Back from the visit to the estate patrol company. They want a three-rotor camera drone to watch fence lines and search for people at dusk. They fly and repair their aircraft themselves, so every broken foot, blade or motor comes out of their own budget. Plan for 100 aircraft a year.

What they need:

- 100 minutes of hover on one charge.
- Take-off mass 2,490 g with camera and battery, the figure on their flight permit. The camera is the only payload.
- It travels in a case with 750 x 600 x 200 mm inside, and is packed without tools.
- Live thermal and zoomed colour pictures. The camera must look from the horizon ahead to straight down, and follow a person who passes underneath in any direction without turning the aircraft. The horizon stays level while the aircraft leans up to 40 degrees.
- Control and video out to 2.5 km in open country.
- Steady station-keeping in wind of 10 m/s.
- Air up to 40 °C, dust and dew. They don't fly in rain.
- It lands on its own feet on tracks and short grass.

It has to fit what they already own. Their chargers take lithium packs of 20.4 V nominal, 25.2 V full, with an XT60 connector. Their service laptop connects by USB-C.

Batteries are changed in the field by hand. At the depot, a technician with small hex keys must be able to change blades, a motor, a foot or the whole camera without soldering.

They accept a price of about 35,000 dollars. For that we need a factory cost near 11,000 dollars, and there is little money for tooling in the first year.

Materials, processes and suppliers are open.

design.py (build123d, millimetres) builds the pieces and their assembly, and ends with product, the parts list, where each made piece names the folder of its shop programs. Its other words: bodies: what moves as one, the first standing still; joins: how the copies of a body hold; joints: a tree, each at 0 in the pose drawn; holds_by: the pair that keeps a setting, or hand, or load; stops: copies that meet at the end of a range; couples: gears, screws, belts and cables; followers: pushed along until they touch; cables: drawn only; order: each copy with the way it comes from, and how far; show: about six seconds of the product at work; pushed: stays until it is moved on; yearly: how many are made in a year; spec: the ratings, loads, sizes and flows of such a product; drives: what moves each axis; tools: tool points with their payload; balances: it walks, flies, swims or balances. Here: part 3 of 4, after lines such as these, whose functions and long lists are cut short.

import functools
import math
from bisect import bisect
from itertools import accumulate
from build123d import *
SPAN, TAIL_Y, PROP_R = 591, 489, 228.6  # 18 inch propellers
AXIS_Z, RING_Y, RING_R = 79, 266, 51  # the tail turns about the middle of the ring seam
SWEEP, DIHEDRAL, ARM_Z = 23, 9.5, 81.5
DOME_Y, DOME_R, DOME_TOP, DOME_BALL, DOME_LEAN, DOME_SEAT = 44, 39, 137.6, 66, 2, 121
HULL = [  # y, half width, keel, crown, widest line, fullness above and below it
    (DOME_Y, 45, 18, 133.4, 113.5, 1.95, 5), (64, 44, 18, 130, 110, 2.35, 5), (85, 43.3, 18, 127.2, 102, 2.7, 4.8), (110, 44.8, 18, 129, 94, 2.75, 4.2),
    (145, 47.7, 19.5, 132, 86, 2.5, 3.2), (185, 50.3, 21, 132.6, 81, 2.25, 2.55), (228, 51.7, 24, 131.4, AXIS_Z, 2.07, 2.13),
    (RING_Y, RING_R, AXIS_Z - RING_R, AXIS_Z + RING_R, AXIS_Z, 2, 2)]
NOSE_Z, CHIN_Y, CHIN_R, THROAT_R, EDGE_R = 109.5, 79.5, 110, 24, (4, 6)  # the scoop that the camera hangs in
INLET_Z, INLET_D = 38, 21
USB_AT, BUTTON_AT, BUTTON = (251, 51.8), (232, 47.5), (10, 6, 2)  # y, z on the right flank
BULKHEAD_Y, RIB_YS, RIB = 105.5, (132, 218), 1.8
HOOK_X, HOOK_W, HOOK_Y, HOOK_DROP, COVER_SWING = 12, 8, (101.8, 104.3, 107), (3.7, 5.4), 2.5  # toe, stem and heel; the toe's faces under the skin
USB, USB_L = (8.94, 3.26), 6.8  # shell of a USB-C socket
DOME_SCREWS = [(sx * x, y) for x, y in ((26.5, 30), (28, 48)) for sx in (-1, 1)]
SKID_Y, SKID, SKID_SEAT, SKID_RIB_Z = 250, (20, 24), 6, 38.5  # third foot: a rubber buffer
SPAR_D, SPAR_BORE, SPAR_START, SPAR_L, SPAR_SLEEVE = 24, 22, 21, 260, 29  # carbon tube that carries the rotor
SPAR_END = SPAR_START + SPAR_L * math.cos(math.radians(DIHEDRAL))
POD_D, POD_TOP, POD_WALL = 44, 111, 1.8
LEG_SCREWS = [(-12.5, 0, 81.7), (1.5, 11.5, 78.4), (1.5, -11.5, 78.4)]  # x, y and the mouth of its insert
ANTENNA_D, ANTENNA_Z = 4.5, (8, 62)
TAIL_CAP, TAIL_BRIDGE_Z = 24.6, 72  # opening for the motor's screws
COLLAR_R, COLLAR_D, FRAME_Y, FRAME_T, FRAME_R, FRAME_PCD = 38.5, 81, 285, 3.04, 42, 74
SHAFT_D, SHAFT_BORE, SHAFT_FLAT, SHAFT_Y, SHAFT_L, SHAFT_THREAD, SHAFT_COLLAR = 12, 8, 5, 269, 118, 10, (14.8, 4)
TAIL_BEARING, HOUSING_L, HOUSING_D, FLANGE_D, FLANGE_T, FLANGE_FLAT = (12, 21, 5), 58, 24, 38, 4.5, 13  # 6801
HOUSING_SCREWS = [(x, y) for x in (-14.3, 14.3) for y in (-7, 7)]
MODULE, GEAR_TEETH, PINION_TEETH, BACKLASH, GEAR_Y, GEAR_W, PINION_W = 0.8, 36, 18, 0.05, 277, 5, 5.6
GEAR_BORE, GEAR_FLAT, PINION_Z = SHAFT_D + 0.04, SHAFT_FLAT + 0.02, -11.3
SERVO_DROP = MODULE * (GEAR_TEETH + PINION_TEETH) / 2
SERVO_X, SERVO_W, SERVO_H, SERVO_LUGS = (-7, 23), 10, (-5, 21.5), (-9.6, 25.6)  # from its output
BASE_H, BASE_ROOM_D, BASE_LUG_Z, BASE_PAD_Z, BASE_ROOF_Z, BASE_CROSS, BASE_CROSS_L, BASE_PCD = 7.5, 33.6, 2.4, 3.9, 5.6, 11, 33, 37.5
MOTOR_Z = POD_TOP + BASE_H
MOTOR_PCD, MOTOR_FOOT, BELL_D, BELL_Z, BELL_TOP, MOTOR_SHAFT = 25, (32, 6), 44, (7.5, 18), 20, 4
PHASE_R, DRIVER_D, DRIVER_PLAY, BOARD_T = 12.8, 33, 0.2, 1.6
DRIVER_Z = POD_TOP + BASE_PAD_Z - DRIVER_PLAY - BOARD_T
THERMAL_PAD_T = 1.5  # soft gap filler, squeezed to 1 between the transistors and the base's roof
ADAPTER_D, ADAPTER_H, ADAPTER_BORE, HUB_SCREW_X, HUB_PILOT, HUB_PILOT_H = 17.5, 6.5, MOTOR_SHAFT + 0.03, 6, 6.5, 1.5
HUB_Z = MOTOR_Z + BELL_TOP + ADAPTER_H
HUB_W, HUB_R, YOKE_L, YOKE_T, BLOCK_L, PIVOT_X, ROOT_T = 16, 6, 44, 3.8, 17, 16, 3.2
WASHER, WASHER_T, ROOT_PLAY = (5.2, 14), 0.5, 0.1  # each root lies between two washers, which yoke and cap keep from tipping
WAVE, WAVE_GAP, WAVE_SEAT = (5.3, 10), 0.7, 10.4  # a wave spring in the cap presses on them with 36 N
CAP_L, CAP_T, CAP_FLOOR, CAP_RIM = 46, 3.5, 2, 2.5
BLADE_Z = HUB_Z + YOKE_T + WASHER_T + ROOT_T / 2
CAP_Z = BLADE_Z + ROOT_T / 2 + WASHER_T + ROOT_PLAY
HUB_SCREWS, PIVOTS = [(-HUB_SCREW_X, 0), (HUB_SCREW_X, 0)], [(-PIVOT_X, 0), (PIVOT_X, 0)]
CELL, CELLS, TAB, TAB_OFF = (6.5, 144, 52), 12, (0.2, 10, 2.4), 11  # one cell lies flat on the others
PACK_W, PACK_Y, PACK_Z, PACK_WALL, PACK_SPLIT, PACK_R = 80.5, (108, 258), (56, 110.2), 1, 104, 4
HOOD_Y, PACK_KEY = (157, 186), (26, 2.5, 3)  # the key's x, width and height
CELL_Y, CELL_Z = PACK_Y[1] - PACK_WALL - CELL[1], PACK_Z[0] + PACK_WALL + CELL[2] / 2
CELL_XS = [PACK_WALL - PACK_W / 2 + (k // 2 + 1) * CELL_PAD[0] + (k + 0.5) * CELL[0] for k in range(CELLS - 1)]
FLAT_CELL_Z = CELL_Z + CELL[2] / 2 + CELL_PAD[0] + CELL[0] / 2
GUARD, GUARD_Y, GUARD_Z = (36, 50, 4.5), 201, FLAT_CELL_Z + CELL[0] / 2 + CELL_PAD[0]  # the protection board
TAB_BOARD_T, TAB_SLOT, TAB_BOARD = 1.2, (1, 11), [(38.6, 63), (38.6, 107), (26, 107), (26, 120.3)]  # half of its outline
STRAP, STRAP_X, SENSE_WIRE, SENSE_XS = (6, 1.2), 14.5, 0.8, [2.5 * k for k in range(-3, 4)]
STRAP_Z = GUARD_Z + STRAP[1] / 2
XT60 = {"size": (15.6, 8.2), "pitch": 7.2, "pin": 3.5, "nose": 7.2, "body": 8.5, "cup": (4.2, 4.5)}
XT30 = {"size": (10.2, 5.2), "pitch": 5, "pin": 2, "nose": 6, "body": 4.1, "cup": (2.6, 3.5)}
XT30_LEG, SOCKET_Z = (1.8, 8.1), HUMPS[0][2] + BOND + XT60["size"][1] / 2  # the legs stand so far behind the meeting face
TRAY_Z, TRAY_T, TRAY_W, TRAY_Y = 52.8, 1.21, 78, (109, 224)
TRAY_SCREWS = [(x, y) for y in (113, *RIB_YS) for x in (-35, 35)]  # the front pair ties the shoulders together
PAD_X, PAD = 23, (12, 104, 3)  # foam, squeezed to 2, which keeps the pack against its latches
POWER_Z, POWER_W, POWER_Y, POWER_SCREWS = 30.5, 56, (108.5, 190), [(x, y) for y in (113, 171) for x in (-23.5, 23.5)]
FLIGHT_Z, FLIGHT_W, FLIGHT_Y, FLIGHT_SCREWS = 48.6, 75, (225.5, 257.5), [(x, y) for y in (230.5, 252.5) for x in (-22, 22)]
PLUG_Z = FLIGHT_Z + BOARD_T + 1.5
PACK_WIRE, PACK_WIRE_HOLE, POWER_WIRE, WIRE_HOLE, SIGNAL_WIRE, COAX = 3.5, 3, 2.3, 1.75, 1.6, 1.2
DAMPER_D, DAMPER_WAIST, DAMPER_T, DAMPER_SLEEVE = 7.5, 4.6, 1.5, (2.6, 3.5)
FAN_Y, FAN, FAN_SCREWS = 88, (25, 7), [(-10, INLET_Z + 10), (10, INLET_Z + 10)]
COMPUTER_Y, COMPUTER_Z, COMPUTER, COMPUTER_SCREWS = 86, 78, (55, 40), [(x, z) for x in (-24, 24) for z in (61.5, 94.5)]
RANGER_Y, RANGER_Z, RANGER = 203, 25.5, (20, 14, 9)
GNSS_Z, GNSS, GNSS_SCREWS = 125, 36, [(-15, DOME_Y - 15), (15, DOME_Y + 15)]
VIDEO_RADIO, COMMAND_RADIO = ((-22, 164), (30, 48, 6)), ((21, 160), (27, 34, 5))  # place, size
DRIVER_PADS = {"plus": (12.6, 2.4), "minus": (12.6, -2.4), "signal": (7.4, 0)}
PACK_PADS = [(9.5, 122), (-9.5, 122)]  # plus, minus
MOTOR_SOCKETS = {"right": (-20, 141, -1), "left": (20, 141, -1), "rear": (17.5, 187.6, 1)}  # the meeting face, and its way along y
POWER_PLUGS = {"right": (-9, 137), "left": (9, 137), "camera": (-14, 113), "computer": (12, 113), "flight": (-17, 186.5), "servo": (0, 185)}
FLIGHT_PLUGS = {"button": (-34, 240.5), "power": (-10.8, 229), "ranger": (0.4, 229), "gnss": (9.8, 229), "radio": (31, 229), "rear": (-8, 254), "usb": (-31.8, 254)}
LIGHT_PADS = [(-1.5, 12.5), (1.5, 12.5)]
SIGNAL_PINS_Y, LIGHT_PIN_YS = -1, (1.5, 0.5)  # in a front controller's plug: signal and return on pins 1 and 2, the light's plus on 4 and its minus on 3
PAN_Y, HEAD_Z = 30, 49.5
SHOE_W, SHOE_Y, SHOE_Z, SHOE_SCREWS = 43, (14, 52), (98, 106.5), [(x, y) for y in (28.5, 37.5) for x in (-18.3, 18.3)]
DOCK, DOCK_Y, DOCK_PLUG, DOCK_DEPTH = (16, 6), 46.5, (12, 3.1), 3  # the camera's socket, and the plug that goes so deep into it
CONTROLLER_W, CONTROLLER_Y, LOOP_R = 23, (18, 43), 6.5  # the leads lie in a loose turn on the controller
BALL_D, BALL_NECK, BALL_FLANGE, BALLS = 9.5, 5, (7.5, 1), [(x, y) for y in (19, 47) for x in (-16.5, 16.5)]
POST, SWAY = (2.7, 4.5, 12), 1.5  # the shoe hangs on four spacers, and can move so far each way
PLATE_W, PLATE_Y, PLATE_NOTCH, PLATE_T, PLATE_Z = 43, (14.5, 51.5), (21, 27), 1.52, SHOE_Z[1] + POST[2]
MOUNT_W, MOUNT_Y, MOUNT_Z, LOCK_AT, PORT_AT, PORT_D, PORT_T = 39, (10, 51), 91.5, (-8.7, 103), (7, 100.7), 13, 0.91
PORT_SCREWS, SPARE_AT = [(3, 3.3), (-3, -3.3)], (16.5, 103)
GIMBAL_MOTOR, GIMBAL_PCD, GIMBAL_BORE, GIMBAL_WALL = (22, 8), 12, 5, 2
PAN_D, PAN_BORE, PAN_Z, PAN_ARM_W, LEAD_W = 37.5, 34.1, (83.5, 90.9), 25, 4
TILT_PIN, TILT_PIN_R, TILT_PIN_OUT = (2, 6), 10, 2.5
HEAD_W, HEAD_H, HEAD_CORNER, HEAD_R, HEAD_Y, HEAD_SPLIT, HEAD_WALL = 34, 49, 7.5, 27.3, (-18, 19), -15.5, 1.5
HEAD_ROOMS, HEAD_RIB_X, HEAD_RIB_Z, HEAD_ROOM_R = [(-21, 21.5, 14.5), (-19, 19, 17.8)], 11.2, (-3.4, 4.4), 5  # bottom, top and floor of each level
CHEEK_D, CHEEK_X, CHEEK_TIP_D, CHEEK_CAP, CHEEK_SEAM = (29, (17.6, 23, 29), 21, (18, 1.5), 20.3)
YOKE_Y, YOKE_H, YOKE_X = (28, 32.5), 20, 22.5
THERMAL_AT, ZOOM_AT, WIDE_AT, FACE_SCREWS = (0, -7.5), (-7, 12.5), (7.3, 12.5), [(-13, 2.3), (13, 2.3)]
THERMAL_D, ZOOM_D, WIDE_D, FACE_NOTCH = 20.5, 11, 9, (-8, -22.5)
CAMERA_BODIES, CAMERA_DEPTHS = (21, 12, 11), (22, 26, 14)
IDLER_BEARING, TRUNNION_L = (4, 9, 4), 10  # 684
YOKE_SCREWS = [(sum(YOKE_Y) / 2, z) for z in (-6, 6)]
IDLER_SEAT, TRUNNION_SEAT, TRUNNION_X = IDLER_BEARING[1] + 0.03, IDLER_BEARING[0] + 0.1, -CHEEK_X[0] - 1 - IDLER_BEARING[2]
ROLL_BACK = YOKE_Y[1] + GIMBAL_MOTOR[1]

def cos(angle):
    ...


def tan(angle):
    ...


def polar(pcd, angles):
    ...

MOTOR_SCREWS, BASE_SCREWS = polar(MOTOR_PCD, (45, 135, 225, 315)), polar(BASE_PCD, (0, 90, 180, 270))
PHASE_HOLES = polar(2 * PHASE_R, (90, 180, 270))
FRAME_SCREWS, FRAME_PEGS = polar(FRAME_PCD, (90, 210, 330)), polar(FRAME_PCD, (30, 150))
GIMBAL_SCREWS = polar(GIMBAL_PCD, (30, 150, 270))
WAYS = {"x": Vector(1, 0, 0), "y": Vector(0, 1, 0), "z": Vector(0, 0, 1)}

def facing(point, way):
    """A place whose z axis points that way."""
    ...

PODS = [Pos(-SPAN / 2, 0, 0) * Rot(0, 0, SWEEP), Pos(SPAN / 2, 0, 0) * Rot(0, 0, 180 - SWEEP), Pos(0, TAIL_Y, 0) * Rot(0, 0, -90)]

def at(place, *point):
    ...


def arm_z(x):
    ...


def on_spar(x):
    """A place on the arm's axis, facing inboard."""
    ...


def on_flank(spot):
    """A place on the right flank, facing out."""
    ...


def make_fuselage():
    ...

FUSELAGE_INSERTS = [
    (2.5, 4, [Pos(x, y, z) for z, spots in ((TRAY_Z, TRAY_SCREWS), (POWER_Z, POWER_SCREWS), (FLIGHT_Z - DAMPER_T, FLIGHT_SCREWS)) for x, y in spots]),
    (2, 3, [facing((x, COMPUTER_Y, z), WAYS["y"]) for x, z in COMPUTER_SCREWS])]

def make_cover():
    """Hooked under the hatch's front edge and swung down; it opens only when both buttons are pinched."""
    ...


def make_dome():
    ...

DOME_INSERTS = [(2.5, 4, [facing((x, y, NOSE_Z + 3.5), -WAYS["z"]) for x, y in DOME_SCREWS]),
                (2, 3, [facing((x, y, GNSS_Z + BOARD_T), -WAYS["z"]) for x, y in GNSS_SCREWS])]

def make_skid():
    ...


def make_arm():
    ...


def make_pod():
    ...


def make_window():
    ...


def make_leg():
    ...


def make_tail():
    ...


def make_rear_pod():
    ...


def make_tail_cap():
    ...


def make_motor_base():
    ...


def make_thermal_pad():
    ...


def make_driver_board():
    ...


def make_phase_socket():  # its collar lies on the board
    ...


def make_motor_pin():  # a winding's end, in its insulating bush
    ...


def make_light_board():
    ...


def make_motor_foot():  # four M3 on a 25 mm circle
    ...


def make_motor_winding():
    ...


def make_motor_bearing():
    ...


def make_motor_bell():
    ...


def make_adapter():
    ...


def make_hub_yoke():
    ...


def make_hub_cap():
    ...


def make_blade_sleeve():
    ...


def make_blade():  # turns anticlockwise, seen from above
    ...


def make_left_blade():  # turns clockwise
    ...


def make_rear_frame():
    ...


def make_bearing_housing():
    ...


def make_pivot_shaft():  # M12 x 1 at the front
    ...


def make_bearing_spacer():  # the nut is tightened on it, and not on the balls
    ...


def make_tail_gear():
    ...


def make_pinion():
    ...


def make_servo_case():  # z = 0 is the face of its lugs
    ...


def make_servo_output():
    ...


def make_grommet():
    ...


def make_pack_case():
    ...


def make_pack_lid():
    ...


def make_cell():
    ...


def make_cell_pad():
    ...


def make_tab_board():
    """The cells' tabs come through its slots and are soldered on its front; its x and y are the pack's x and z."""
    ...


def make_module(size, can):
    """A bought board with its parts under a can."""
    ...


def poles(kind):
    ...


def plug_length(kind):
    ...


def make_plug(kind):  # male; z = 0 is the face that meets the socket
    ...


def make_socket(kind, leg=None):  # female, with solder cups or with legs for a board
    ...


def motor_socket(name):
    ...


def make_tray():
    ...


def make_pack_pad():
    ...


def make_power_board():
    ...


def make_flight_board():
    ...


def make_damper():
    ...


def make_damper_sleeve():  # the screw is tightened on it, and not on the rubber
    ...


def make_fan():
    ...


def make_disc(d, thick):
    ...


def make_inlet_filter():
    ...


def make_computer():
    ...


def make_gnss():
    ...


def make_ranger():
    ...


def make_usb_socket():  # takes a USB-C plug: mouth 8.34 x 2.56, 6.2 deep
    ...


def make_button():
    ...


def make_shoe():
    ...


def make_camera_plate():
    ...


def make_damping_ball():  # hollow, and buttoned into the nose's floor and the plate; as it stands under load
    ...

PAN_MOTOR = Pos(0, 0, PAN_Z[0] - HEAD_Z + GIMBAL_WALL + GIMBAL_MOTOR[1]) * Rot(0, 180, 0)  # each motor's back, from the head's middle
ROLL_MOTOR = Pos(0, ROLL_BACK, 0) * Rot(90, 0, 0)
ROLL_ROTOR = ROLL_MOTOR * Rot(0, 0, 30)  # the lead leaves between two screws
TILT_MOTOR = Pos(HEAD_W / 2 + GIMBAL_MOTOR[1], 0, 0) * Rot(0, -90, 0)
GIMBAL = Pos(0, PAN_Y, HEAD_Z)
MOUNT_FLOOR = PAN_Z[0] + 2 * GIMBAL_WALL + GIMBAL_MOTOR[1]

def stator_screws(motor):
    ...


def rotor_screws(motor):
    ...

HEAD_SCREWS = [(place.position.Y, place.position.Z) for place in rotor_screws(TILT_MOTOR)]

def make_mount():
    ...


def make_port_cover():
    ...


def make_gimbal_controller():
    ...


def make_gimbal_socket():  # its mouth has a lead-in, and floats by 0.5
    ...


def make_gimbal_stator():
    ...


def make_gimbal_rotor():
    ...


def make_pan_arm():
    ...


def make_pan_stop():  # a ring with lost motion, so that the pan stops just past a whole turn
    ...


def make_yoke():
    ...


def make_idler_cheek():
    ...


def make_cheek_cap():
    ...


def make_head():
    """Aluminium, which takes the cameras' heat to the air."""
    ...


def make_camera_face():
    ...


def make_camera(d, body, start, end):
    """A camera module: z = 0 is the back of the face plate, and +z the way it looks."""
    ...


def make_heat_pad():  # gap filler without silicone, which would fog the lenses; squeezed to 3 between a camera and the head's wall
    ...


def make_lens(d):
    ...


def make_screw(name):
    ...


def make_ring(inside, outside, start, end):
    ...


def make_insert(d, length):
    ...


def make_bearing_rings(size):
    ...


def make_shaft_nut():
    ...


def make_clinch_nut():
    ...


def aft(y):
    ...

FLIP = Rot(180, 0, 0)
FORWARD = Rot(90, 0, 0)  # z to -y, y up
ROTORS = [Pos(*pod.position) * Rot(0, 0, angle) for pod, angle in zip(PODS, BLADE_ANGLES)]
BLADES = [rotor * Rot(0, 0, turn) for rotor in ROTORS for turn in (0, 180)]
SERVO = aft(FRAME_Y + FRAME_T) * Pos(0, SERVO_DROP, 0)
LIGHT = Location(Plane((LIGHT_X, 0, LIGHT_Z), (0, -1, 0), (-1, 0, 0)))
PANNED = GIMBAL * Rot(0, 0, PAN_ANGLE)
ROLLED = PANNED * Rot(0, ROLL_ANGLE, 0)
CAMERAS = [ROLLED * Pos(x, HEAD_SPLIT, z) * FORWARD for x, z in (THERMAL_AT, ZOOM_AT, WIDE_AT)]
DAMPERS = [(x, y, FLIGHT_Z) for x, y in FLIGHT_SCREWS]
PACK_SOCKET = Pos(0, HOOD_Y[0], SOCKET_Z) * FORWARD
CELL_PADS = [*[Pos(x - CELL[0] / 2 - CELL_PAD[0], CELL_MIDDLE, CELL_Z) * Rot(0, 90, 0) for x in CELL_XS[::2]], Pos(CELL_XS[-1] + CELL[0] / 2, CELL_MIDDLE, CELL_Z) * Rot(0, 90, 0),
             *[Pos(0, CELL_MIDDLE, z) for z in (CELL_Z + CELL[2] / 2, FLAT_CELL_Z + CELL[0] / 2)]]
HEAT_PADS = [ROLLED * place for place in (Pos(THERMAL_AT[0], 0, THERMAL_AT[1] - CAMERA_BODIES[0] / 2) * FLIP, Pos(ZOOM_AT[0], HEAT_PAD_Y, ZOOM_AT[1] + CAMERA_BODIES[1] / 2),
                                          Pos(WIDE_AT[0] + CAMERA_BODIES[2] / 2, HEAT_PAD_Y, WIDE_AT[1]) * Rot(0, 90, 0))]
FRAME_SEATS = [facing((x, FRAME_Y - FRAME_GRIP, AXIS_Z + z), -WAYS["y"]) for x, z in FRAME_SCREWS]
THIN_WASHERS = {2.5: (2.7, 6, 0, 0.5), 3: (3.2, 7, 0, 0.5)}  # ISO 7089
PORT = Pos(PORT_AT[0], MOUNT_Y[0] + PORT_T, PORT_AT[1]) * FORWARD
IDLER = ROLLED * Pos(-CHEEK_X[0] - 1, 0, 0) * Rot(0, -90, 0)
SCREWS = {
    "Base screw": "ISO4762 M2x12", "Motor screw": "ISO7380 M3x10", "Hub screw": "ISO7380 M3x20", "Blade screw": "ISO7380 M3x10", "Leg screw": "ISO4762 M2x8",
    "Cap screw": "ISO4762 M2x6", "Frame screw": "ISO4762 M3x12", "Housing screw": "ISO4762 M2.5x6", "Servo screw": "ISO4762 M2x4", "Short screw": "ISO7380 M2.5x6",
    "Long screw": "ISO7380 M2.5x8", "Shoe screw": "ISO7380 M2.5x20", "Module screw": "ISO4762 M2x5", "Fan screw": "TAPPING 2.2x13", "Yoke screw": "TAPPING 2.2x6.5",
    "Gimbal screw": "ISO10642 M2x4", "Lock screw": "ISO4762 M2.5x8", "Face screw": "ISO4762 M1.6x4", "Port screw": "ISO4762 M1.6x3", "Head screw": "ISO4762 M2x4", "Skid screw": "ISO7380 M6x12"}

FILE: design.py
if __name__ == "__main__":
    screw = {name: make_screw(size) for name, size in SCREWS.items()}
    inserts = {d: make_insert(d, length) for d, length in ((1.6, 3), (2, 3), (2.5, 4))}
    arm, pod, leg, window, light, antenna = make_arm(), make_pod(), make_leg(), make_window(), make_light_board(), make_disc(ANTENNA_D, ANTENNA_Z[1] - ANTENNA_Z[0])
    base, thermal_pad, driver, foot, winding = make_motor_base(), make_thermal_pad(), make_driver_board(), make_motor_foot(), make_motor_winding()
    motor_bearing, bell, adapter, hub_yoke, hub_cap = make_motor_bearing(), make_motor_bell(), make_adapter(), make_hub_yoke(), make_hub_cap()
    blade, left_blade, sleeve, washer = make_blade(), make_left_blade(), make_blade_sleeve(), make_ring(*WASHER, 0, WASHER_T)
    wave_spring, damper_sleeve = make_ring(*WAVE, 0, WAVE_GAP), make_damper_sleeve()
    (inner, outer), (idler_inner, idler_outer) = make_bearing_rings(TAIL_BEARING), make_bearing_rings(IDLER_BEARING)
    cell, pack_pad, damper, stator, rotor, cheek_cap = make_cell(), make_pack_pad(), make_damper(), make_gimbal_stator(), make_gimbal_rotor(), make_cheek_cap()
    spar, motor_pin, phase_socket, cell_pad, heat_pad = make_ring(SPAR_BORE, SPAR_D, 0, SPAR_L), make_motor_pin(), make_phase_socket(), make_cell_pad(), make_heat_pad()
    small_socket, small_plug, ball, post = make_socket(XT30, XT30_LEG), make_plug(XT30), make_damping_ball(), make_ring(*POST[:2], 0, POST[2])
    clinch_nut, frame_washer = make_clinch_nut(), make_ring(*THIN_WASHERS[3])
    grommet, bearing_ys = make_grommet(), (FRAME_Y, FRAME_Y + HOUSING_L - TAIL_BEARING[2])
    motors = (GIMBAL * PAN_MOTOR, PANNED * ROLL_MOTOR, ROLLED * TILT_MOTOR), (PANNED * PAN_MOTOR, ROLLED * ROLL_ROTOR, ROLLED * TILT_MOTOR)
    countersunk = [place for fixed, moving in zip(*motors) for place in stator_screws(fixed) + rotor_screws(moving)][:-len(HEAD_SCREWS)]
    assembly = Compound(children=[
        Location() * make_fuselage(),  # Fuselage-1
        Location() * make_cover(),  # Battery cover-1
        Location() * make_dome(),  # Dome-1
        Pos(0, SKID_Y, 0) * make_skid(),  # Skid-1
        *[place * on_spar(SPAR_START) * spar for place in PODS[:2]],  # Spar
        *[place * arm for place in PODS[:2]],  # Arm
        *[place * pod for place in PODS[:2]],  # Pod
        *[place * leg for place in PODS[:2]],  # Leg
        *[place * window for place in PODS[:2]],  # Window
        *[place * LIGHT * light for place in PODS[:2]],  # Light board
        *[place * Pos(0, 0, ANTENNA_Z[0]) * antenna for place in PODS[:2]],  # Antenna
        Location() * make_tail(),  # Tail cone-1
        Location() * make_rear_pod(),  # Rear pod-1
        Location() * make_tail_cap(),  # Rear pod cap-1
        *[place * Pos(0, 0, POD_TOP) * base for place in PODS],  # Motor base

        *[place * Pos(0, 0, POD_TOP + BASE_ROOF_Z - THERMAL_PAD_T) * thermal_pad for place in PODS],  # Thermal pad
        *[place * Pos(0, 0, DRIVER_Z) * driver for place in PODS],  # Motor controller
        *[place * Pos(x, y, DRIVER_Z + BOARD_T) * phase_socket for place in PODS for x, y in PHASE_HOLES],  # Phase socket
        *[place * Pos(x, y, MOTOR_Z) * motor_pin for place in PODS for x, y in PHASE_HOLES],  # Motor pin
        *[place * Pos(0, 0, MOTOR_Z) * foot for place in PODS],  # Motor foot
        *[place * Pos(0, 0, MOTOR_Z) * winding for place in PODS],  # Motor stator
        *[place * Pos(0, 0, MOTOR_Z + z) * motor_bearing for place in PODS for z in (1.5, 10.5)],  # Motor bearing
        *[place * Pos(0, 0, MOTOR_Z) * bell for place in ROTORS],  # Motor bell
        *[place * Pos(0, 0, MOTOR_Z + BELL_TOP) * adapter for place in ROTORS],  # Hub adapter
        *[place * Pos(0, 0, HUB_Z) * hub_yoke for place in ROTORS],  # Hub yoke
        *[place * Pos(0, 0, CAP_Z) * hub_cap for place in ROTORS],  # Hub cap
        *[place * Pos(0, 0, BLADE_Z) * blade for place in BLADES[:2] + BLADES[4:]],  # Blade
        *[place * Pos(0, 0, BLADE_Z) * left_blade for place in BLADES[2:4]],  # Left blade
        *[place * Pos(PIVOT_X, 0, HUB_Z + YOKE_T) * sleeve for place in BLADES],  # Blade sleeve
        *[place * Pos(PIVOT_X, 0, z) * washer for place in BLADES for z in (HUB_Z + YOKE_T, BLADE_Z + ROOT_T / 2)],  # Friction washer
        *[place * Pos(PIVOT_X, 0, CAP_Z - ROOT_PLAY) * wave_spring for place in BLADES],  # Wave spring
        Pos(0, FRAME_Y + FRAME_T, AXIS_Z) * FORWARD * make_rear_frame(),  # Rear frame-1
        *[facing((x, FRAME_Y + FRAME_T, AXIS_Z + z), WAYS["y"]) * clinch_nut for x, z in FRAME_SCREWS],  # Frame nut
        *[place * frame_washer for place in FRAME_SEATS],  # Frame washer
        aft(FRAME_Y) * make_bearing_housing(),  # Bearing housing-1
        *[aft(y) * outer for y in bearing_ys],  # Tail bearing outer
        *[aft(y) * inner for y in bearing_ys],  # Tail bearing inner
        aft(FRAME_Y + TAIL_BEARING[2]) * make_bearing_spacer(),  # Bearing spacer-1
        aft(SHAFT_Y) * make_pivot_shaft(),  # Pivot shaft-1
        *[place * grommet for place in (aft(SHAFT_Y), aft(SHAFT_Y + SHAFT_L) * FLIP)],  # Cable grommet
        aft(GEAR_Y) * make_tail_gear(),  # Tail gear-1
        aft(GEAR_Y - 6) * make_shaft_nut(),  # Shaft nut-1
        SERVO * make_servo_case(),  # Servo case-1
        SERVO * make_servo_output(),  # Servo output-1
        SERVO * Pos(0, 0, PINION_Z) * make_pinion(),  # Pinion-1
        SERVO * Pos(0, 0, PINION_Z) * FLIP * make_ring(*THIN_WASHERS[2.5]),  # Pinion washer-1
        Location() * make_pack_case(),  # Pack case-1
        Location() * make_pack_lid(),  # Pack lid-1
        *[place * cell for place in [Pos(x, CELL_Y, CELL_Z) for x in CELL_XS] + [Pos(0, CELL_Y, FLAT_CELL_Z) * Rot(0, 90, 0)]],  # Cell
        *[place * cell_pad for place in CELL_PADS],  # Cell pad
        Pos(0, CELL_Y, 0) * FORWARD * make_tab_board(),  # Tab board-1
        Pos(0, GUARD_Y, GUARD_Z) * make_module(GUARD, 3),  # Protection board-1
        PACK_SOCKET * make_socket(XT60),  # Pack socket-1
        PACK_SOCKET * make_plug(XT60),  # Pack plug-1
        *[motor_socket(name) * small_socket for name in MOTOR_SOCKETS],  # Motor socket
        *[motor_socket(name) * small_plug for name in MOTOR_SOCKETS],  # Motor plug
        Pos(0, 0, TRAY_Z) * make_tray(),  # Battery tray-1
        *[Pos(x, sum(TRAY_Y) / 2, TRAY_Z + TRAY_T) * pack_pad for x in (-PAD_X, PAD_X)],  # Pack pad
        Pos(*VIDEO_RADIO[0], TRAY_Z) * FLIP * make_module(VIDEO_RADIO[1], 1),  # Video radio-1
        Pos(*COMMAND_RADIO[0], TRAY_Z) * FLIP * make_module(COMMAND_RADIO[1], 1),  # Command radio-1
        Pos(0, 0, POWER_Z) * make_power_board(),  # Power board-1
        Pos(0, 0, FLIGHT_Z) * make_flight_board(),  # Flight board-1
        *[Pos(*spot) * damper for spot in DAMPERS],  # Damper
        *[Pos(*spot) * damper_sleeve for spot in DAMPERS],  # Damper sleeve
        Pos(0, FAN_Y, INLET_Z) * Rot(-90, 0, 0) * make_fan(),  # Fan-1
        Pos(0, FAN_Y - 3, INLET_Z) * FORWARD * make_inlet_filter(),  # Inlet filter-1
        Pos(0, COMPUTER_Y, COMPUTER_Z) * Rot(-90, 0, 0) * make_computer(),  # Video computer-1
        Pos(0, DOME_Y, GNSS_Z) * make_gnss(),  # Satellite receiver-1
        Pos(0, RANGER_Y, RANGER_Z) * make_ranger(),  # Range finder-1
        on_flank(BUTTON_AT) * make_button(),  # Arming button-1
        on_flank(USB_AT) * make_usb_socket(),  # USB socket-1
        Location() * make_shoe(),  # Camera shoe-1
        Pos(0, 0, PLATE_Z) * make_camera_plate(),  # Camera plate-1
        *[Pos(x, y, NOSE_Z + BOARD_T) * ball for x, y in BALLS],  # Damping ball
        *[Pos(x, y, SHOE_Z[1]) * post for x, y in SHOE_SCREWS],  # Shoe spacer
        Pos(0, DOCK_Y, 0) * make_gimbal_socket(),  # Camera socket-1
        Location() * make_mount(),  # Gimbal mount-1
        PORT * make_port_cover(),  # Port cover-1
        Pos(0, 0, MOUNT_FLOOR) * make_gimbal_controller(),  # Gimbal controller-1
        *[place * stator for place in motors[0]],  # Gimbal stator
        *[place * rotor for place in motors[1]],  # Gimbal rotor
        PANNED * make_pan_arm(),  # Pan arm-1
        PANNED * make_pan_stop(),  # Pan stop-1
        ROLLED * make_yoke(),  # Yoke-1
        ROLLED * make_idler_cheek(),  # Idler cheek-1
        *[ROLLED * Rot(0, turn, 0) * Pos(0, 0, CHEEK_X[2] - CHEEK_CAP[1]) * cheek_cap for turn in (90, -90)],  # Cheek cap
        IDLER * idler_outer,  # Idler bearing outer-1
        IDLER * idler_inner,  # Idler bearing inner-1
        ROLLED * Pos(TRUNNION_X, 0, 0) * Rot(0, 90, 0) * make_disc(IDLER_BEARING[0], TRUNNION_L),  # Trunnion-1
        ROLLED * Pos(-HEAD_W / 2 - TILT_PIN_OUT, TILT_PIN_R, 0) * Rot(0, 90, 0) * make_disc(*TILT_PIN),  # Tilt pin-1
        ROLLED * make_head(),  # Camera head-1
        ROLLED * make_camera_face(),  # Camera face-1
        CAMERAS[0] * make_camera(THERMAL_D, CAMERA_BODIES[0], 9, CAMERA_DEPTHS[0]),  # Thermal camera-1
        CAMERAS[1] * make_camera(ZOOM_D, CAMERA_BODIES[1], 0, CAMERA_DEPTHS[1]),  # Zoom camera-1
        CAMERAS[2] * make_camera(WIDE_D, CAMERA_BODIES[2], 0, CAMERA_DEPTHS[2]),  # Wide camera-1
        CAMERAS[0] * make_lens(THERMAL_D),  # Thermal lens-1
        CAMERAS[1] * make_lens(ZOOM_D),  # Zoom lens-1
        CAMERAS[2] * make_lens(WIDE_D),  # Wide lens-1
        *[place * heat_pad for place in HEAT_PADS],  # Heat pad
        ROLLED * Pos(0, HEAD_ROOMS[1][2], 0) * FORWARD * make_module((21, 26, 3.5), 2),  # Head board-1
        *[PORT * Pos(x, z) * inserts[1.6] for x, z in PORT_SCREWS],  # Insert M1.6
        *[place * Pos(x, y, POD_TOP) * inserts[2] for place in PODS for x, y in BASE_SCREWS],  # Insert M2
        *[place * Pos(*spot) * FLIP * inserts[2] for place in PODS[:2] for spot in LEG_SCREWS],  # Insert M2
        *[place * inserts[2] for place in [Pos(0, TAIL_Y, TAIL_BRIDGE_Z) * FLIP] + FUSELAGE_INSERTS[1][2] + DOME_INSERTS[1][2]],  # Insert M2
        *[place * inserts[2.5] for place in FUSELAGE_INSERTS[0][2] + DOME_INSERTS[0][2]],  # Insert M2.5
        *[place * Pos(x, y, MOTOR_Z) * screw["Base screw"] for place in PODS for x, y in BASE_SCREWS],  # Base screw
        *[place * Pos(x, y, POD_TOP + BASE_LUG_Z) * FLIP * screw["Motor screw"] for place in PODS for x, y in MOTOR_SCREWS],  # Motor screw
        *[place * Pos(HUB_SCREW_X, 0, CAP_Z + CAP_FLOOR) * screw["Hub screw"] for place in BLADES],  # Hub screw
        *[place * Pos(PIVOT_X, 0, CAP_Z + CAP_FLOOR) * screw["Blade screw"] for place in BLADES],  # Blade screw
        *[place * Pos(x, y, z - 3.6) * FLIP * screw["Leg screw"] for place in PODS[:2] for x, y, z in LEG_SCREWS],  # Leg screw
        Pos(0, TAIL_Y, TAIL_BRIDGE_Z - 2) * FLIP * screw["Cap screw"],  # Cap screw-1
        *[place * Pos(0, 0, THIN_WASHERS[3][3]) * screw["Frame screw"] for place in FRAME_SEATS],  # Frame screw
        *[aft(FRAME_Y) * Pos(x, y) * FLIP * screw["Housing screw"] for x, y in HOUSING_SCREWS],  # Housing screw
        *[SERVO * Pos(x, 0, 1.5) * screw["Servo screw"] for x in SERVO_LUGS],  # Servo screw
        *[Pos(x, y, z) * screw["Short screw"] for z, spots in ((TRAY_Z + TRAY_T, TRAY_SCREWS), (POWER_Z + BOARD_T, POWER_SCREWS)) for x, y in spots],  # Short screw
        *[Pos(x, y, NOSE_Z + 1.5) * FLIP * screw["Short screw"] for x, y in DOME_SCREWS],  # Short screw
        SERVO * Pos(0, 0, PINION_Z - THIN_WASHERS[2.5][3]) * FLIP * screw["Short screw"],  # Short screw
        *[Pos(x, y, FLIGHT_Z + BOARD_T + DAMPER_T) * screw["Long screw"] for x, y in FLIGHT_SCREWS],  # Long screw
        Pos(0, SKID_Y, SKID[1] + SKID_SEAT) * screw["Skid screw"],  # Skid screw-1
        *[Pos(x, y, PLATE_Z + PLATE_T) * screw["Shoe screw"] for x, y in SHOE_SCREWS],  # Shoe screw
        *[place * Pos(0, 0, BOARD_T) * screw["Module screw"] for place in FUSELAGE_INSERTS[1][2] + DOME_INSERTS[1][2]],  # Module screw
        *[facing((x, FAN_Y + FAN[1], z), WAYS["y"]) * screw["Fan screw"] for x, z in FAN_SCREWS],  # Fan screw
        *[ROLLED * facing((-CHEEK_X[0] - 2, y, z), -WAYS["x"]) * screw["Yoke screw"] for y, z in YOKE_SCREWS],  # Yoke screw
        *[place * screw["Gimbal screw"] for place in countersunk],  # Gimbal screw
        *[ROLLED * facing((HEAD_W / 2 - HEAD_WALL, y, z), -WAYS["x"]) * screw["Head screw"] for y, z in HEAD_SCREWS],  # Head screw
        Pos(LOCK_AT[0], MOUNT_Y[0] + 2.5, LOCK_AT[1]) * FORWARD * screw["Lock screw"],  # Lock screw-1
        *[PORT * Pos(x, z, PORT_T) * screw["Port screw"] for x, z in PORT_SCREWS],  # Port screw
        *[ROLLED * Pos(x, HEAD_Y[0] + 1.2, z) * FORWARD * screw["Face screw"] for x, z in FACE_SCREWS],  # Face screw
    ])


# ---- The product
def copies(name, first, last):
    return [f"{name}-{k}" for k in range(first, last + 1)]


def way_of(place, *direction):
    return list(at(place, *direction) - place.position)


def lead(d, finish, *route):
    """A cable along straight runs with bends of three diameters. A name in the route says which body the points after it lie on."""
    body, points = "airframe", []
    for item in route:
        if isinstance(item, str):
            body = item
        else:
            points.append((body, Vector(item)))
    runs = [(b - a).normalized() for (_, a), (_, b) in zip(points, points[1:])]
    path = [[points[0][0], list(points[0][1]), list(runs[0])]]
    for (body, point), before, after in zip(points[1:], runs, runs[1:]):
        reach = 3.2 * d * tan(before.get_angle(after) / 2)
        path += [[body, list(point + run * step), list(run)] for run, step in (((before, -reach), (after, reach)) if reach > 0.1 else ((before, 0),))]
    return {"d": d, "finish": finish, "through": path + [[points[-1][0], list(points[-1][1]), list(runs[-1])]]}


def cup_ends(place, kind):
    """Where the plus and the minus wire leave a plug."""
    return [at(place, x, 0, plug_length(kind)) for x, _ in poles(kind)]


def arm_cables(k, side):
    pod, mirror_y, top = PODS[k], (1, -1)[k], POWER_Z + BOARD_T
    radio, size = (VIDEO_RADIO, COMMAND_RADIO)[k]

    def along_arm(y, up):
        return [at(pod, x, mirror_y * y, arm_z(x) + up) for x in (SPAR_END + 6, 30)]

    cables = []
    for start, pole, finish in zip(cup_ends(motor_socket(side), XT30), ("plus", "minus"), ("red silicone", "black silicone")):
        (px, py), across_arm = DRIVER_PADS[pole], abs(start.X) - abs(MOTOR_SOCKETS[side][0]) + 1
        bend = (start.X, (SPAN / 2 - abs(start.X)) * tan(SWEEP) + across_arm / cos(SWEEP), start.Z)
        cables.append(lead(POWER_WIRE, finish, start, bend, *along_arm(across_arm, 1.5), at(pod, px, py, 81), at(pod, px, py, DRIVER_Z)))
    (x, y), plug_x = POWER_PLUGS[side], DRIVER_PADS["signal"][0]
    cables.append(lead(SIGNAL_WIRE, "white silicone", (x, y, top), (x, y, 42), *along_arm(4, 6), at(pod, plug_x, SIGNAL_PINS_Y, 88), at(pod, plug_x, SIGNAL_PINS_Y, DRIVER_Z)))
    cables.append(lead(COAX, "grey plastic", (radio[0], radio[1] - size[1] / 2 + 1, TRAY_Z - 3.5), (radio[0], 128, TRAY_Z - 3.5), *along_arm(0, 6.5)[:1], *along_arm(-5, -3)[1:],
                       at(pod, 0, 0, 77), at(pod, 0, 0, ANTENNA_Z[1])))
    for (x, y), pin_y in zip(LIGHT_PADS, LIGHT_PIN_YS):
        cables.append(lead(1, "yellow silicone", at(pod * LIGHT, x, y, 0), at(pod * LIGHT, x, y, -7), at(pod, plug_x, pin_y, 101.5), at(pod, plug_x, pin_y, DRIVER_Z)))
    return cables


def tail_cables():
    pod, top, riser, cables = PODS[2], POWER_Z + BOARD_T, PACK_Y[1] + 2.6, []
    for start, pole, finish, side in zip(cup_ends(motor_socket("rear"), XT30), ("plus", "minus"), ("red silicone", "black silicone"), (1, -1)):
        end = at(pod, *DRIVER_PADS[pole], DRIVER_Z)
        cables.append(lead(POWER_WIRE, finish, start, (start.X, 212, start.Z), (side * 1.4, 234, 41), (side * 1.4, riser, 41), (side * 1.4, riser, AXIS_Z - 1), (side * 1.4, SHAFT_Y + 10, AXIS_Z - 1), "tail",
                           (side * 1.4, SHAFT_Y + SHAFT_L + 10, AXIS_Z - 1), (end.X, end.Y, AXIS_Z + 1), end))
    x, y = FLIGHT_PLUGS["rear"]
    cables.append(lead(SIGNAL_WIRE, "white silicone", (x, y, PLUG_Z), (x, riser, PLUG_Z), (0, riser - 0.5, AXIS_Z + 1.8), (0, SHAFT_Y + 10, AXIS_Z + 1.8), "tail",
                       (0, SHAFT_Y + SHAFT_L + 10, AXIS_Z + 1.8), at(pod, *DRIVER_PADS["signal"], AXIS_Z + 6), at(pod, *DRIVER_PADS["signal"], DRIVER_Z)))
    (x, y), low, high = POWER_PLUGS["servo"], FLIGHT_Z - 2.4, AXIS_Z - SERVO_DROP
    return cables + [lead(1.2, f"{colour} silicone", (x + 2.5 * k, y, top), (x + 2.5 * k, y, low), (x + 2.5 * k, 195, low), (9 + 1.3 * k, 225, low), (9 + 1.3 * k, 263, low), (15 + 1.3 * k, 274, high),
                          (15 + 1.3 * k, FRAME_Y + FRAME_T + SERVO_H[0], high)) for k, colour in enumerate(("orange", "red", "brown"), -1)]


def phase_cables():
    """Inside each motor, the sleeved ends of its winding go to its pins."""
    return [lead(2.8, "black silicone", ("airframe", "airframe", "tail")[k], at(pod, x, y, MOTOR_Z + 2), at(pod, x, y, MOTOR_Z + 6.6)) for k, pod in enumerate(PODS) for x, y in PHASE_HOLES]


def pack_cables():
    """The tab board joins the cells 6S2P. Two sleeved flat straps and seven sense leads, B0 to B6, go from it to the protection board, and two straps on to the socket."""
    face, edge, top, down_y = CELL_Y - TAB_BOARD_T, GUARD_Y - GUARD[1] / 2, GUARD_Z + GUARD[2], BULKHEAD_Y - 6
    cables = [lead(SENSE_WIRE, "white silicone", (x, face, STRAP_Z), (x, edge, STRAP_Z)) for x in SENSE_XS]
    for side, start, (x, y), finish in zip((1, -1), cup_ends(PACK_SOCKET, XT60), PACK_PADS, ("red silicone", "black silicone")):
        cup = HOOD_Y[0] + XT60["body"] + XT60["cup"][1]
        cables += [lead(STRAP[1], finish, (side * STRAP_X, face, STRAP_Z), (side * STRAP_X, edge, STRAP_Z)),
                   lead(STRAP[1], finish, (start.X, cup, SOCKET_Z), (start.X, edge, SOCKET_Z), (start.X, edge + 7, top)),
                   lead(PACK_WIRE, finish, start, (start.X, down_y, SOCKET_Z), (start.X, down_y, 100), (x, down_y, 62), (x, down_y, 44), (x, y, 44), (x, y, POWER_Z + BOARD_T))]
    return cables


def body_cables():
    top, fins, socket_y, grey = POWER_Z + BOARD_T, COMPUTER_Y + 10, DOCK_Y, "grey silicone"
    plug = {name: (x, y, PLUG_Z) for name, (x, y) in FLIGHT_PLUGS.items()}
    ahead = {name: (x, y - 14, PLUG_Z) for name, (x, y) in FLIGHT_PLUGS.items()}
    (fx, fy), (cx, cy), (px, py) = (POWER_PLUGS[name] for name in ("flight", "computer", "camera"))
    button, usb = on_flank(BUTTON_AT), on_flank(USB_AT)
    gnss_way = [plug["gnss"], ahead["gnss"], (2, 190, 50), (2, 138, 50), (18.5, 124, 50), (18.5, 101, 50), (18.5, 101, 115), (0, DOME_Y + 14, 115), (0, DOME_Y + 14, GNSS_Z)]
    return [
        lead(SIGNAL_WIRE, grey, plug["power"], ahead["power"], (fx, fy + 12, top + 1.5), (fx, fy, top + 1.5)),
        lead(SIGNAL_WIRE, grey, plug["ranger"], ahead["ranger"], (-5, RANGER_Y, 47), (-5, RANGER_Y, RANGER_Z + RANGER[2])),
        lead(SIGNAL_WIRE, grey, plug["radio"], (plug["radio"][0] - 3, 214, PLUG_Z - 1), (COMMAND_RADIO[0][0], 190, TRAY_Z - 3.3), (COMMAND_RADIO[0][0], COMMAND_RADIO[0][1] + COMMAND_RADIO[1][1] / 2 - 1, TRAY_Z - 3.3)),
        *[lead(1, finish, *[Vector(point) + Vector(shift, 0, 0) for point in gnss_way]) for shift, finish in ((-1, "red silicone"), (0, "black silicone"), (1, grey))],
        lead(1, grey, at(button, 0, 0, -BUTTON[2]), at(button, 0, 0, -7), (-40.5, *plug["button"][1:]), plug["button"]),
        *[lead(0.6, finish, at(usb, USB[0] / 2, 0, -5.2 - shift), at(usb, 8.5 + shift, 0, -5.2 - shift), (plug["usb"][0] + shift, PACK_Y[1] + 1.5 + shift, PLUG_Z), Vector(plug["usb"]) + Vector(shift, 0, 0))
          for shift, finish in ((0, "red silicone"), (0.8, "black silicone"))],
        lead(SIGNAL_WIRE, grey, (cx, cy, top), (cx + 2, cy, 45), (14, 102, 53), (14, 102, 66), (14, fins, 66)),
        lead(SIGNAL_WIRE, grey, (-18, fins, 66), (-18, 102, 66), (-18, 102, 50), (-18, VIDEO_RADIO[0][1] - VIDEO_RADIO[1][1] / 2 + 1, 50)),
        lead(1, grey, (6, FAN_Y + 3, INLET_Z + FAN[0] / 2), (6, FAN_Y + 1.6, COMPUTER_Z - COMPUTER[1] / 2)),
        lead(SIGNAL_WIRE, "red silicone", (px, py, top), (px, py, 44), (px, 103.5, 52), (px, 103.5, 114), (-3, socket_y, 116), (-3, socket_y, SHOE_Z[1])),
        lead(SIGNAL_WIRE, grey, (10, fins, 90), (10, 101.5, 90), (10, 101.5, 112), (3, socket_y, 116), (3, socket_y, SHOE_Z[1]))]


def gimbal_cables():
    """Flat leads of micro-coaxial wires, side by side through the hollow motors, which twist in each. Their plugs pass the motors' bores lengthwise."""
    low, back, wall, board_y = PAN_Z[0] - HEAD_Z + 1.5, ROLL_BACK + 2.4, HEAD_W / 2 + GIMBAL_MOTOR[1] + 0.55, HEAD_ROOMS[1][2] - 3.5
    d, black, r, deck = 0.7, "black plastic", GIMBAL_BORE / 2, MOUNT_FLOOR + BOARD_T - HEAD_Z

    def down_arm(x):
        z = deck + 1.3 + x / 2
        turn = [at(GIMBAL, *spot, z) for spot in [(LOOP_R + 1.8, 5.6), *polar(2 * LOOP_R, range(60, 300, 45))]]
        return [*turn, at(PANNED, x, 0, z), "pan arm", *[at(PANNED, x, y, z) for y, z in ((0, low), (30.2, low), (back, 23.6), (back, 0))]]

    def round_yoke(z):
        return ["yoke", *[at(ROLLED, x, y, z) for x, y in ((0, YOKE_Y[1] - 0.55), (YOKE_X - 0.6, YOKE_Y[1] - 0.55), (YOKE_X - 0.6, 16), (wall, 11.7), (wall, 0))]]

    return [
        *[lead(d, black, *[at(GIMBAL, x, y, z) for x, z in ((-LOOP_R - 1.8, deck + 2.6), (-1.7, deck + 2.6), (-1.7, deck - 3), (-r, deck - 6))]) for y in (-0.4, 0.4)],
        lead(d, black, *down_arm(1.2), at(PANNED, r, ROLL_BACK - 3, 0)),
        lead(d, black, *down_arm(-1.2), *round_yoke(1.2), at(ROLLED, wall - 4, 0, r)),
        *[lead(d, black, *down_arm(z), *round_yoke(z), "head", *[at(ROLLED, x, y, z) for x, y in ((13.4, 0), (13.4, 5.5), (8, 11), (8, board_y))]) for z in (-0.4, 0.4)],
        *[lead(d, black, "head", at(camera, 0, shift, -depth), at(ROLLED, x, board_y, z))
          for camera, depth, shift, (x, z) in zip(CAMERAS, CAMERA_DEPTHS, (0, -3, -3), ((0, -7.5), (-7, 9.5), (7.3, 9.5)))]]


def made(material, finish, *names, **more):
    return {name: {"folder": name.lower().replace(" ", "_"), "material": material, "finish": finish, **more} for name in names}


def bought(name, what, finish, grams, **more):
    return {name: {"bought": what, "finish": finish, "grams": grams, **more}}


def tapped(d, spots, start, end, male=False, pitch=None):
    return [{"male": male, "d": d, "pitch": pitch or {2: 0.4, 2.5: 0.45, 3: 0.5, 6: 1}[d], "from": [x, y, start], "to": [x, y, end]} for x, y in spots]


def put(names, way=None, travel=30):
    return {"put": [names] if isinstance(names, str) else names, **({"from": list(way), "travel": travel} if way else {})}


def put_by(names, *path):
    return {"put": [names] if isinstance(names, str) else names, "path": [list(move) for move in path]}


UP, DOWN, AFT, FORE = (0, 0, 1), (0, 0, -1), (0, 1, 0), (0, -1, 0)
GREY, BLUE, BLACK, ANODISED, NYLON = "#cfd2d6 paint", "#5f9bd6 paint", "#1b1b1d paint", "#151517 anodised aluminium", "#3a3a3c plastic"
MOTOR = "brushless outrunner motor 4008, 250 rpm/V, 25 V 400 W, 18 A peak, with plug pins"
GIMBAL_DRIVE = "gimbal motor 22 x 8, hollow shaft, with magnetic encoder, 12 V 3 W"
SERVO_UNIT = "digital servo 30 x 10, metal gears, magnetic sensor, spline 25T, 7.4 V 2 A, 0.75 N m, 0.09 s"
CAMERA_UNITS = {"Thermal": ("thermal camera core 640 x 480 with lens, 5 V 1 W", "#5fa3a8 glass", 24), "Zoom": ("zoom camera module 1280 x 720, 20 x, 5 V 1.5 W", "#4b3f78 glass", 11),
                "Wide": ("wide camera module 1280 x 720, 5 V 0.5 W", "#23443c glass", 3)}
ROTOR_NAMES = ("right rotor", "left rotor", "rear rotor")
BLADE_COPIES = ["Blade-1", "Blade-2", "Left blade-1", "Left blade-2", "Blade-3", "Blade-4"]


def motor_copies(k):
    return [f"Motor foot-{k}", f"Motor stator-{k}", *copies("Motor bearing", 2 * k - 1, 2 * k), *copies("Motor pin", 3 * k - 2, 3 * k)]


def rotor_copies(k):
    pair = (2 * k - 1, 2 * k)
    return [f"Motor bell-{k}", f"Hub adapter-{k}", f"Hub yoke-{k}", f"Hub cap-{k}", *copies("Blade sleeve", *pair), *copies("Hub screw", *pair), *copies("Blade screw", *pair),
            *copies("Friction washer", 4 * k - 3, 4 * k), *copies("Wave spring", *pair)]

def drive_steps(k):
    """Controller and base onto pod k; the motor is then plugged into them."""
    return [{"group": f"controller {k}", "steps": [put(f"Motor controller-{k}"), put(copies("Phase socket", 3 * k - 2, 3 * k), UP, 10)]},
            {"group": f"base {k}", "steps": [put(f"Motor base-{k}"), put(f"Thermal pad-{k}", DOWN, 10), put(f"@controller {k}", DOWN, 10)]}, put(f"@base {k}", UP, 20),
            put(copies("Base screw", 4 * k - 3, 4 * k), UP, 20), put(motor_copies(k) + [f"Motor bell-{k}"], UP, 20), put(copies("Motor screw", 4 * k - 3, 4 * k), DOWN, 70)]


def front_steps(k):
    pod, slope = PODS[k - 1], tan(DIHEDRAL)
    outboard = way_of(pod, -1, 0, slope)
    return [{"group": f"pod {k}", "steps": [put(f"Pod-{k}"), put(copies("Insert M2", 4 * k - 3, 4 * k), UP, 10), put(copies("Insert M2", 3 * k + 10, 3 * k + 12), DOWN, 25),
                                            put(f"Light board-{k}", UP, 30), put(f"Window-{k}", way_of(pod, -1, 0, 0), 15)]},
            put(f"Spar-{k}", outboard, 45), put(f"Arm-{k}", outboard, SPAR_L), put(f"@pod {k}", outboard, 40), *drive_steps(k),
            {"group": f"leg {k}", "steps": [put(f"Leg-{k}"), put(f"Antenna-{k}", UP, 80)]}, put(f"@leg {k}", DOWN, 30), put(copies("Leg screw", 3 * k - 2, 3 * k), DOWN, 30)]


def gimbal_steps():
    """The idler bearing is pressed flush onto the loose trunnion, which stands on an anvil. The trunnion slides into the head with epoxy, which cures once the cheek is screwed to the yoke."""
    left, right, ahead, behind = (way_of(ROLLED, *way) for way in ((-1, 0, 0), (1, 0, 0), FORE, AFT))
    return [
        {"group": "face", "steps": [put("Camera face-1"), *[put([f"{name} camera-1", f"{name} lens-1"], behind, 15) for name in CAMERA_UNITS],
                                    *[put(f"Heat pad-{k}", way_of(place, *UP), 8) for k, place in enumerate(HEAT_PADS, 1)]]},
        {"group": "head", "steps": [put("Camera head-1"), put("Tilt pin-1", left, 12), put(["Gimbal stator-3", "Gimbal rotor-3"], right, 10),
                                    put(copies("Head screw", 1, 3), left, 45), put("Head board-1", ahead, 45), put("@face", ahead, 35), put(copies("Face screw", 1, 2), ahead, 10)]},
        {"group": "trunnion", "steps": [put("Trunnion-1"), put(["Idler bearing outer-1", "Idler bearing inner-1"], left, 10)]},
        {"group": "idler", "steps": [put("Idler cheek-1"), put("@trunnion", left, 20)]},
        {"group": "cradle", "steps": [put("Yoke-1"), put(["Gimbal stator-2", "Gimbal rotor-2"], behind, 10), put(copies("Gimbal screw", 10, 12), ahead, 15), put("@head", left, 50),
                                      put(copies("Gimbal screw", 13, 15), right, 12), put("@idler", left, 15), put(copies("Yoke screw", 1, 2), left, 12), put("Cheek cap-1", right, 8), put("Cheek cap-2", left, 8)]},
        {"group": "pan", "steps": [put("Pan arm-1"), put("Pan stop-1", UP, 10)]},
        {"group": "gimbal", "steps": [put("Gimbal mount-1"), put(copies("Insert M1.6", 1, 2), FORE, 10), put(["Gimbal stator-1", "Gimbal rotor-1"], DOWN, 10), put(copies("Gimbal screw", 1, 3), UP, 20),
                                      put("Gimbal controller-1", UP, 20), put("Port cover-1", FORE, 8), put(copies("Port screw", 1, 2), FORE, 10), put("@pan", DOWN, 12),
                                      put(copies("Gimbal screw", 4, 6), DOWN, 12), put("@cradle", ahead, 70), put(copies("Gimbal screw", 7, 9), behind, 12)]},
        put("@gimbal", FORE, 90), put("Lock screw-1", FORE, 20)]


def tail_steps():
    """The pivot is built and its nut tightened on the bench, before cone and leads; the whole tail then goes on with three screws."""
    return [
        {"group": "frame", "steps": [put("Rear frame-1"), put(copies("Frame nut", 1, 3), AFT, 10)]},
        {"group": "rear pod", "steps": [put("Rear pod-1"), put(copies("Insert M2", 9, 12), UP, 10), put("Insert M2-19", DOWN, 20)]},
        {"group": "tail", "steps": [
            put("Bearing housing-1"), put(["Tail bearing outer-1", "Tail bearing inner-1"], FORE, 10), put("Bearing spacer-1", AFT, 60), put(["Tail bearing outer-2", "Tail bearing inner-2"], AFT, 10),
            put("@frame", FORE, 10), put(copies("Housing screw", 1, 4), FORE, 10), put(["Servo case-1", "Servo output-1"], AFT, 70), put(copies("Servo screw", 1, 2), AFT, 30),
            put("Pivot shaft-1", AFT, 80), put("Tail gear-1", FORE, 20), put("Shaft nut-1", FORE, 12), put("Pinion-1", FORE, 20), put("Pinion washer-1", FORE, 15), put("Short screw-15", FORE, 15),
            put("Cable grommet-1", FORE, 8), put("Cable grommet-2", AFT, 8), put("Tail cone-1", AFT, 130), put("@rear pod", AFT, 45), *drive_steps(3), put("Rear pod cap-1", DOWN, 30), put("Cap screw-1", DOWN, 15)]},
        put("@tail", AFT, 30), *[put_by(copies(name, 1, 3), (0, -80, 0), (0, 0, 90)) for name in ("Frame washer", "Frame screw")]]


def nose_steps():
    """Their screws are driven through the open rear collar."""
    return [put("Inlet filter-1", FORE, 20), put_by("Fan-1", (0, 1, 0), (0, 0, 44), (0, 35, 0), (0, 0, 80)), put(copies("Fan screw", 1, 2), AFT, 220),
            put_by("Video computer-1", (0, 55, 0), (0, 0, 90)), put(copies("Module screw", 1, 4), AFT, 220)]


def body_steps():
    return [
        put("Range finder-1", UP, 120), *[put(name, way_of(on_flank(spot), 0, 0, 1), 10) for name, spot in (("Arming button-1", BUTTON_AT), ("USB socket-1", USB_AT))],
        put("Skid-1", DOWN, 15), put("Skid screw-1", UP, 115),
        {"group": "power", "steps": [put("Power board-1"), put(copies("Motor socket", 1, 3), UP, 10)]}, put("@power", UP, 120), put(copies("Short screw", 7, 10), UP, 110),
        *[put_by(f"Motor plug-{k}", (0, 8 * way, 0), (0, 0, 110)) for k, (_, _, way) in enumerate(MOTOR_SOCKETS.values(), 1)],
        {"group": "flight", "steps": [put("Flight board-1"), put(copies("Damper", 1, 4), UP, 10), put(copies("Damper sleeve", 1, 4), UP, 10)]}, put("@flight", UP, 100), put(copies("Long screw", 1, 4), UP, 90),
        {"group": "tray", "steps": [put("Battery tray-1"), put(["Video radio-1", "Command radio-1"], DOWN, 10), put(copies("Pack pad", 1, 2), UP, 10)]}, put("@tray", UP, 100), put(copies("Short screw", 1, 6), UP, 90),
        put(copies("Damping ball", 1, 4), UP, 30), put("Camera plate-1", UP, 30),
        {"group": "shoe", "steps": [put("Camera shoe-1"), put("Camera socket-1", DOWN, 15), put(copies("Shoe spacer", 1, 4), UP, 10)]}, put("@shoe", DOWN, 20), put(copies("Shoe screw", 1, 4), UP, 40),
        {"group": "dome", "steps": [put("Dome-1"), put(copies("Insert M2.5", 15, 18), DOWN, 10), put(copies("Insert M2", 24, 25), DOWN, 20), put("Satellite receiver-1", DOWN, 25), put(copies("Module screw", 5, 6), DOWN, 20)]},
        put("@dome", UP, 30), put(copies("Short screw", 11, 14), DOWN, 15)]


def pack_steps():
    stack = [name for k in range(1, CELLS) for name in [f"Cell pad-{k // 2 + 1}"] * (k % 2) + [f"Cell-{k}"]] + ["Cell pad-7"]
    return [
        {"group": "stack", "steps": [put(stack[0]), *[put(name, (1, 0, 0), 10) for name in stack[1:]], *[put(name, UP, 10) for name in ("Cell pad-8", f"Cell-{CELLS}", "Cell pad-9", "Protection board-1")],
                                     put("Tab board-1", FORE, 10)]},
        {"group": "pack", "steps": [put("Pack case-1"), put("@stack", UP, 60), put("Pack lid-1", UP, 30), put_by("Pack socket-1", (0, -14, 0), (0, 0, 20))]},
        put("@pack", UP, 100), put_by("Pack plug-1", (0, -9, 0), (0, 0, 30)),
        {**put_by("Battery cover-1", (0, 2.3, 0.4), (0, 0, 60)), "turn": {"at": [0, HOOK_Y[0], HULL[3][3] - 1], "axis": [1, 0, 0], "angle": COVER_SWING}}]


def hub_steps():
    washers = copies("Friction washer", 1, 12)
    return [put(copies("Hub adapter", 1, 3), UP, 10), put(copies("Hub yoke", 1, 3), UP, 10), put(washers[::2], UP, 10), put(BLADE_COPIES, UP, 15), put(copies("Blade sleeve", 1, 6), UP, 10), put(washers[1::2], UP, 10),
            put(copies("Wave spring", 1, 6), UP, 10), put(copies("Hub cap", 1, 3), UP, 10), put(copies("Hub screw", 1, 6), UP, 25), put(copies("Blade screw", 1, 6), UP, 15)]


INSERT_HOMES = {
    "Insert M1.6": ["Gimbal mount-1"] * 2,
    "Insert M2": ["Pod-1"] * 4 + ["Pod-2"] * 4 + ["Rear pod-1"] * 4 + ["Pod-1"] * 3 + ["Pod-2"] * 3 + ["Rear pod-1"] + ["Fuselage-1"] * 4 + ["Dome-1"] * 2,
    "Insert M2.5": ["Fuselage-1"] * 14 + ["Dome-1"] * 4}
BONDED = [
    *[(f"{a}-{k}", f"{b}-{k}") for k in (1, 2) for a, b in (("Pod", "Arm"), ("Spar", "Pod"), ("Window", "Pod"))], *[(f"{name}-{k}", "Fuselage-1") for name in ("Spar", "Arm") for k in (1, 2)],
    ("Rear pod-1", "Tail cone-1"), ("Pivot shaft-1", "Tail cone-1"), ("Pack lid-1", "Pack case-1"), ("Pack socket-1", "Pack lid-1"),
    *[(f"{name} camera-1", other) for name in CAMERA_UNITS for other in ("Camera face-1", f"{name} lens-1")],
    ("Camera socket-1", "Camera shoe-1"), ("Trunnion-1", "Camera head-1"), ("Tilt pin-1", "Camera head-1"), ("Idler bearing outer-1", "Idler cheek-1")]
TAPED = [
    *[(f"{a}-{k}", f"{b}-{k}") for k in (1, 2) for a, b in (("Light board", "Pod"), ("Antenna", "Leg"))], *[(f"Thermal pad-{k}", f"Motor base-{k}") for k in (1, 2, 3)],
    *[(name, "Fuselage-1") for name in ("Inlet filter-1", "Range finder-1", "Arming button-1", "USB socket-1")],
    *[(name, "Battery tray-1") for name in ("Video radio-1", "Command radio-1", "Pack pad-1", "Pack pad-2")],
    *[(f"Cell-{k}", f"Cell-{k + 1}") for k in range(1, CELLS - 1, 2)], *[(f"Cell-{k}", f"Cell pad-{k // 2 + 1}") for k in range(1, CELLS)], (f"Cell-{CELLS - 1}", "Cell pad-7"),
    *[(f"Cell pad-{k}", "Pack case-1") for k in (1, 7)], ("Cell-6", "Cell pad-8"), *[(f"Cell-{CELLS}", f"Cell pad-{k}") for k in (8, 9)], ("Protection board-1", "Cell pad-9"),
    *[(f"Heat pad-{k}", f"{name} camera-1") for k, name in enumerate(CAMERA_UNITS, 1)],
    ("Gimbal controller-1", "Gimbal mount-1"), ("Head board-1", "Camera head-1"), ("Cheek cap-1", "Yoke-1"), ("Cheek cap-2", "Idler cheek-1")]

product = {
    "name": "Tricopter scout camera drone",
    "yearly": 100,
    "pieces": {
        **made("PA12", GREY, "Fuselage", "Battery cover", "Dome", "Arm", "Tail cone"),
        **made("PA12", BLUE, "Pod", "Leg", "Rear pod", "Rear pod cap"),
        **made("PA12", BLACK, "Gimbal mount", "Pan arm", "Yoke", "Idler cheek", "Cheek cap", "Camera face"),
        **made("aluminium 6061-T6", ANODISED, "Motor base", "Hub adapter", "Bearing housing", "Camera shoe", "Port cover", "Camera head"),
        **made("aluminium 7075-T6", ANODISED, "Hub yoke", "Hub cap", "Tail gear"),
        **made("aluminium 6061-T6", "aluminium", "Rear frame", "Battery tray", "Camera plate", "Bearing spacer"),
        **made("FR4", "#1f5c35 plastic", "Motor controller", "Light board", "Power board", "Flight board", "Tab board"),
        **made("PA6-GF30", "#2b2b2b plastic", "Blade", "Left blade"),
        **made("PA12", NYLON, "Pack case", "Pack lid", "Pan stop"), **made("resin", "#55524c plastic", "Window"),  # the window is smoked and lets the light through
        **made("aluminium 7075-T6", ANODISED, "Pivot shaft", threads=tapped(SHAFT_D, [(0, 0)], 0, SHAFT_THREAD, male=True, pitch=1)),
        **made("brass C360", "brass", "Pinion", "Blade sleeve", "Damper sleeve"), **made("silicone", "#8aa0c8 rubber", "Thermal pad"),
        **made("rubber", "#8aa0c8 rubber", "Heat pad"), **made("foam", "black foam", "Inlet filter", "Cell pad", "Pack pad"),
        **bought("Motor foot", MOTOR, ANODISED, 12, threads=tapped(3, MOTOR_SCREWS, 0, MOTOR_FOOT[1])), **bought("Motor stator", MOTOR, "copper", 38), **bought("Motor bearing", MOTOR, "steel", 1),
        **bought("Motor bell", MOTOR, ANODISED, 28, threads=tapped(3, HUB_SCREWS, BELL_TOP, 15)), **bought("Motor pin", MOTOR, "gold", 0.2),
        **bought("Phase socket", "board socket for a pin of 1.6, gold, 20 A", "gold", 0.15), **bought("Spar", f"carbon fibre tube {SPAR_D} x {SPAR_BORE}, {SPAR_L} long", "#1b1b1d plastic", 29),
        **bought("Skid", "parabolic rubber buffer 20 x 24, M6 inside, 45 Shore A", "black rubber", 9, material="rubber", threads=tapped(6, [(0, 0)], SKID[1], SKID[1] - 8)),
        **bought("Motor plug", "XT30 plug, 15 A, 30 A peak", "yellow plastic", 0.9), **bought("Motor socket", "XT30 socket, angled, for a board, 15 A, 30 A peak", "yellow plastic", 1.2),
        **bought("Damping ball", "hollow silicone damping ball 9.5 x 8, 0.8 N/mm, for holes of 5", "#3d6fb5 rubber", 0.4, material="silicone"),
        **bought("Shoe spacer", "aluminium spacer 2.7 x 4.5 x 12", ANODISED, 0.3),
        **bought("Servo case", SERVO_UNIT, "#a02020 anodised aluminium", 21), **bought("Servo output", SERVO_UNIT, "steel", 1, threads=tapped(2.5, [(0, 0)], PINION_Z + 0.3, PINION_Z + 7)),
        **bought("Gimbal stator", GIMBAL_DRIVE, ANODISED, 7, threads=tapped(2, GIMBAL_SCREWS, 0, 3)),
        **bought("Gimbal rotor", GIMBAL_DRIVE, ANODISED, 6, threads=tapped(2, GIMBAL_SCREWS, GIMBAL_MOTOR[1], GIMBAL_MOTOR[1] - 3)),
        **{k: v for name, (what, glass, grams) in CAMERA_UNITS.items() for k, v in {**bought(f"{name} camera", what, "black plastic", grams), **bought(f"{name} lens", what, glass, round(grams / 20, 1))}.items()},
        **bought("Cell", "lithium-ion pouch cell, silicon anode, 3.4 V 11.85 Ah", "aluminium", 107),
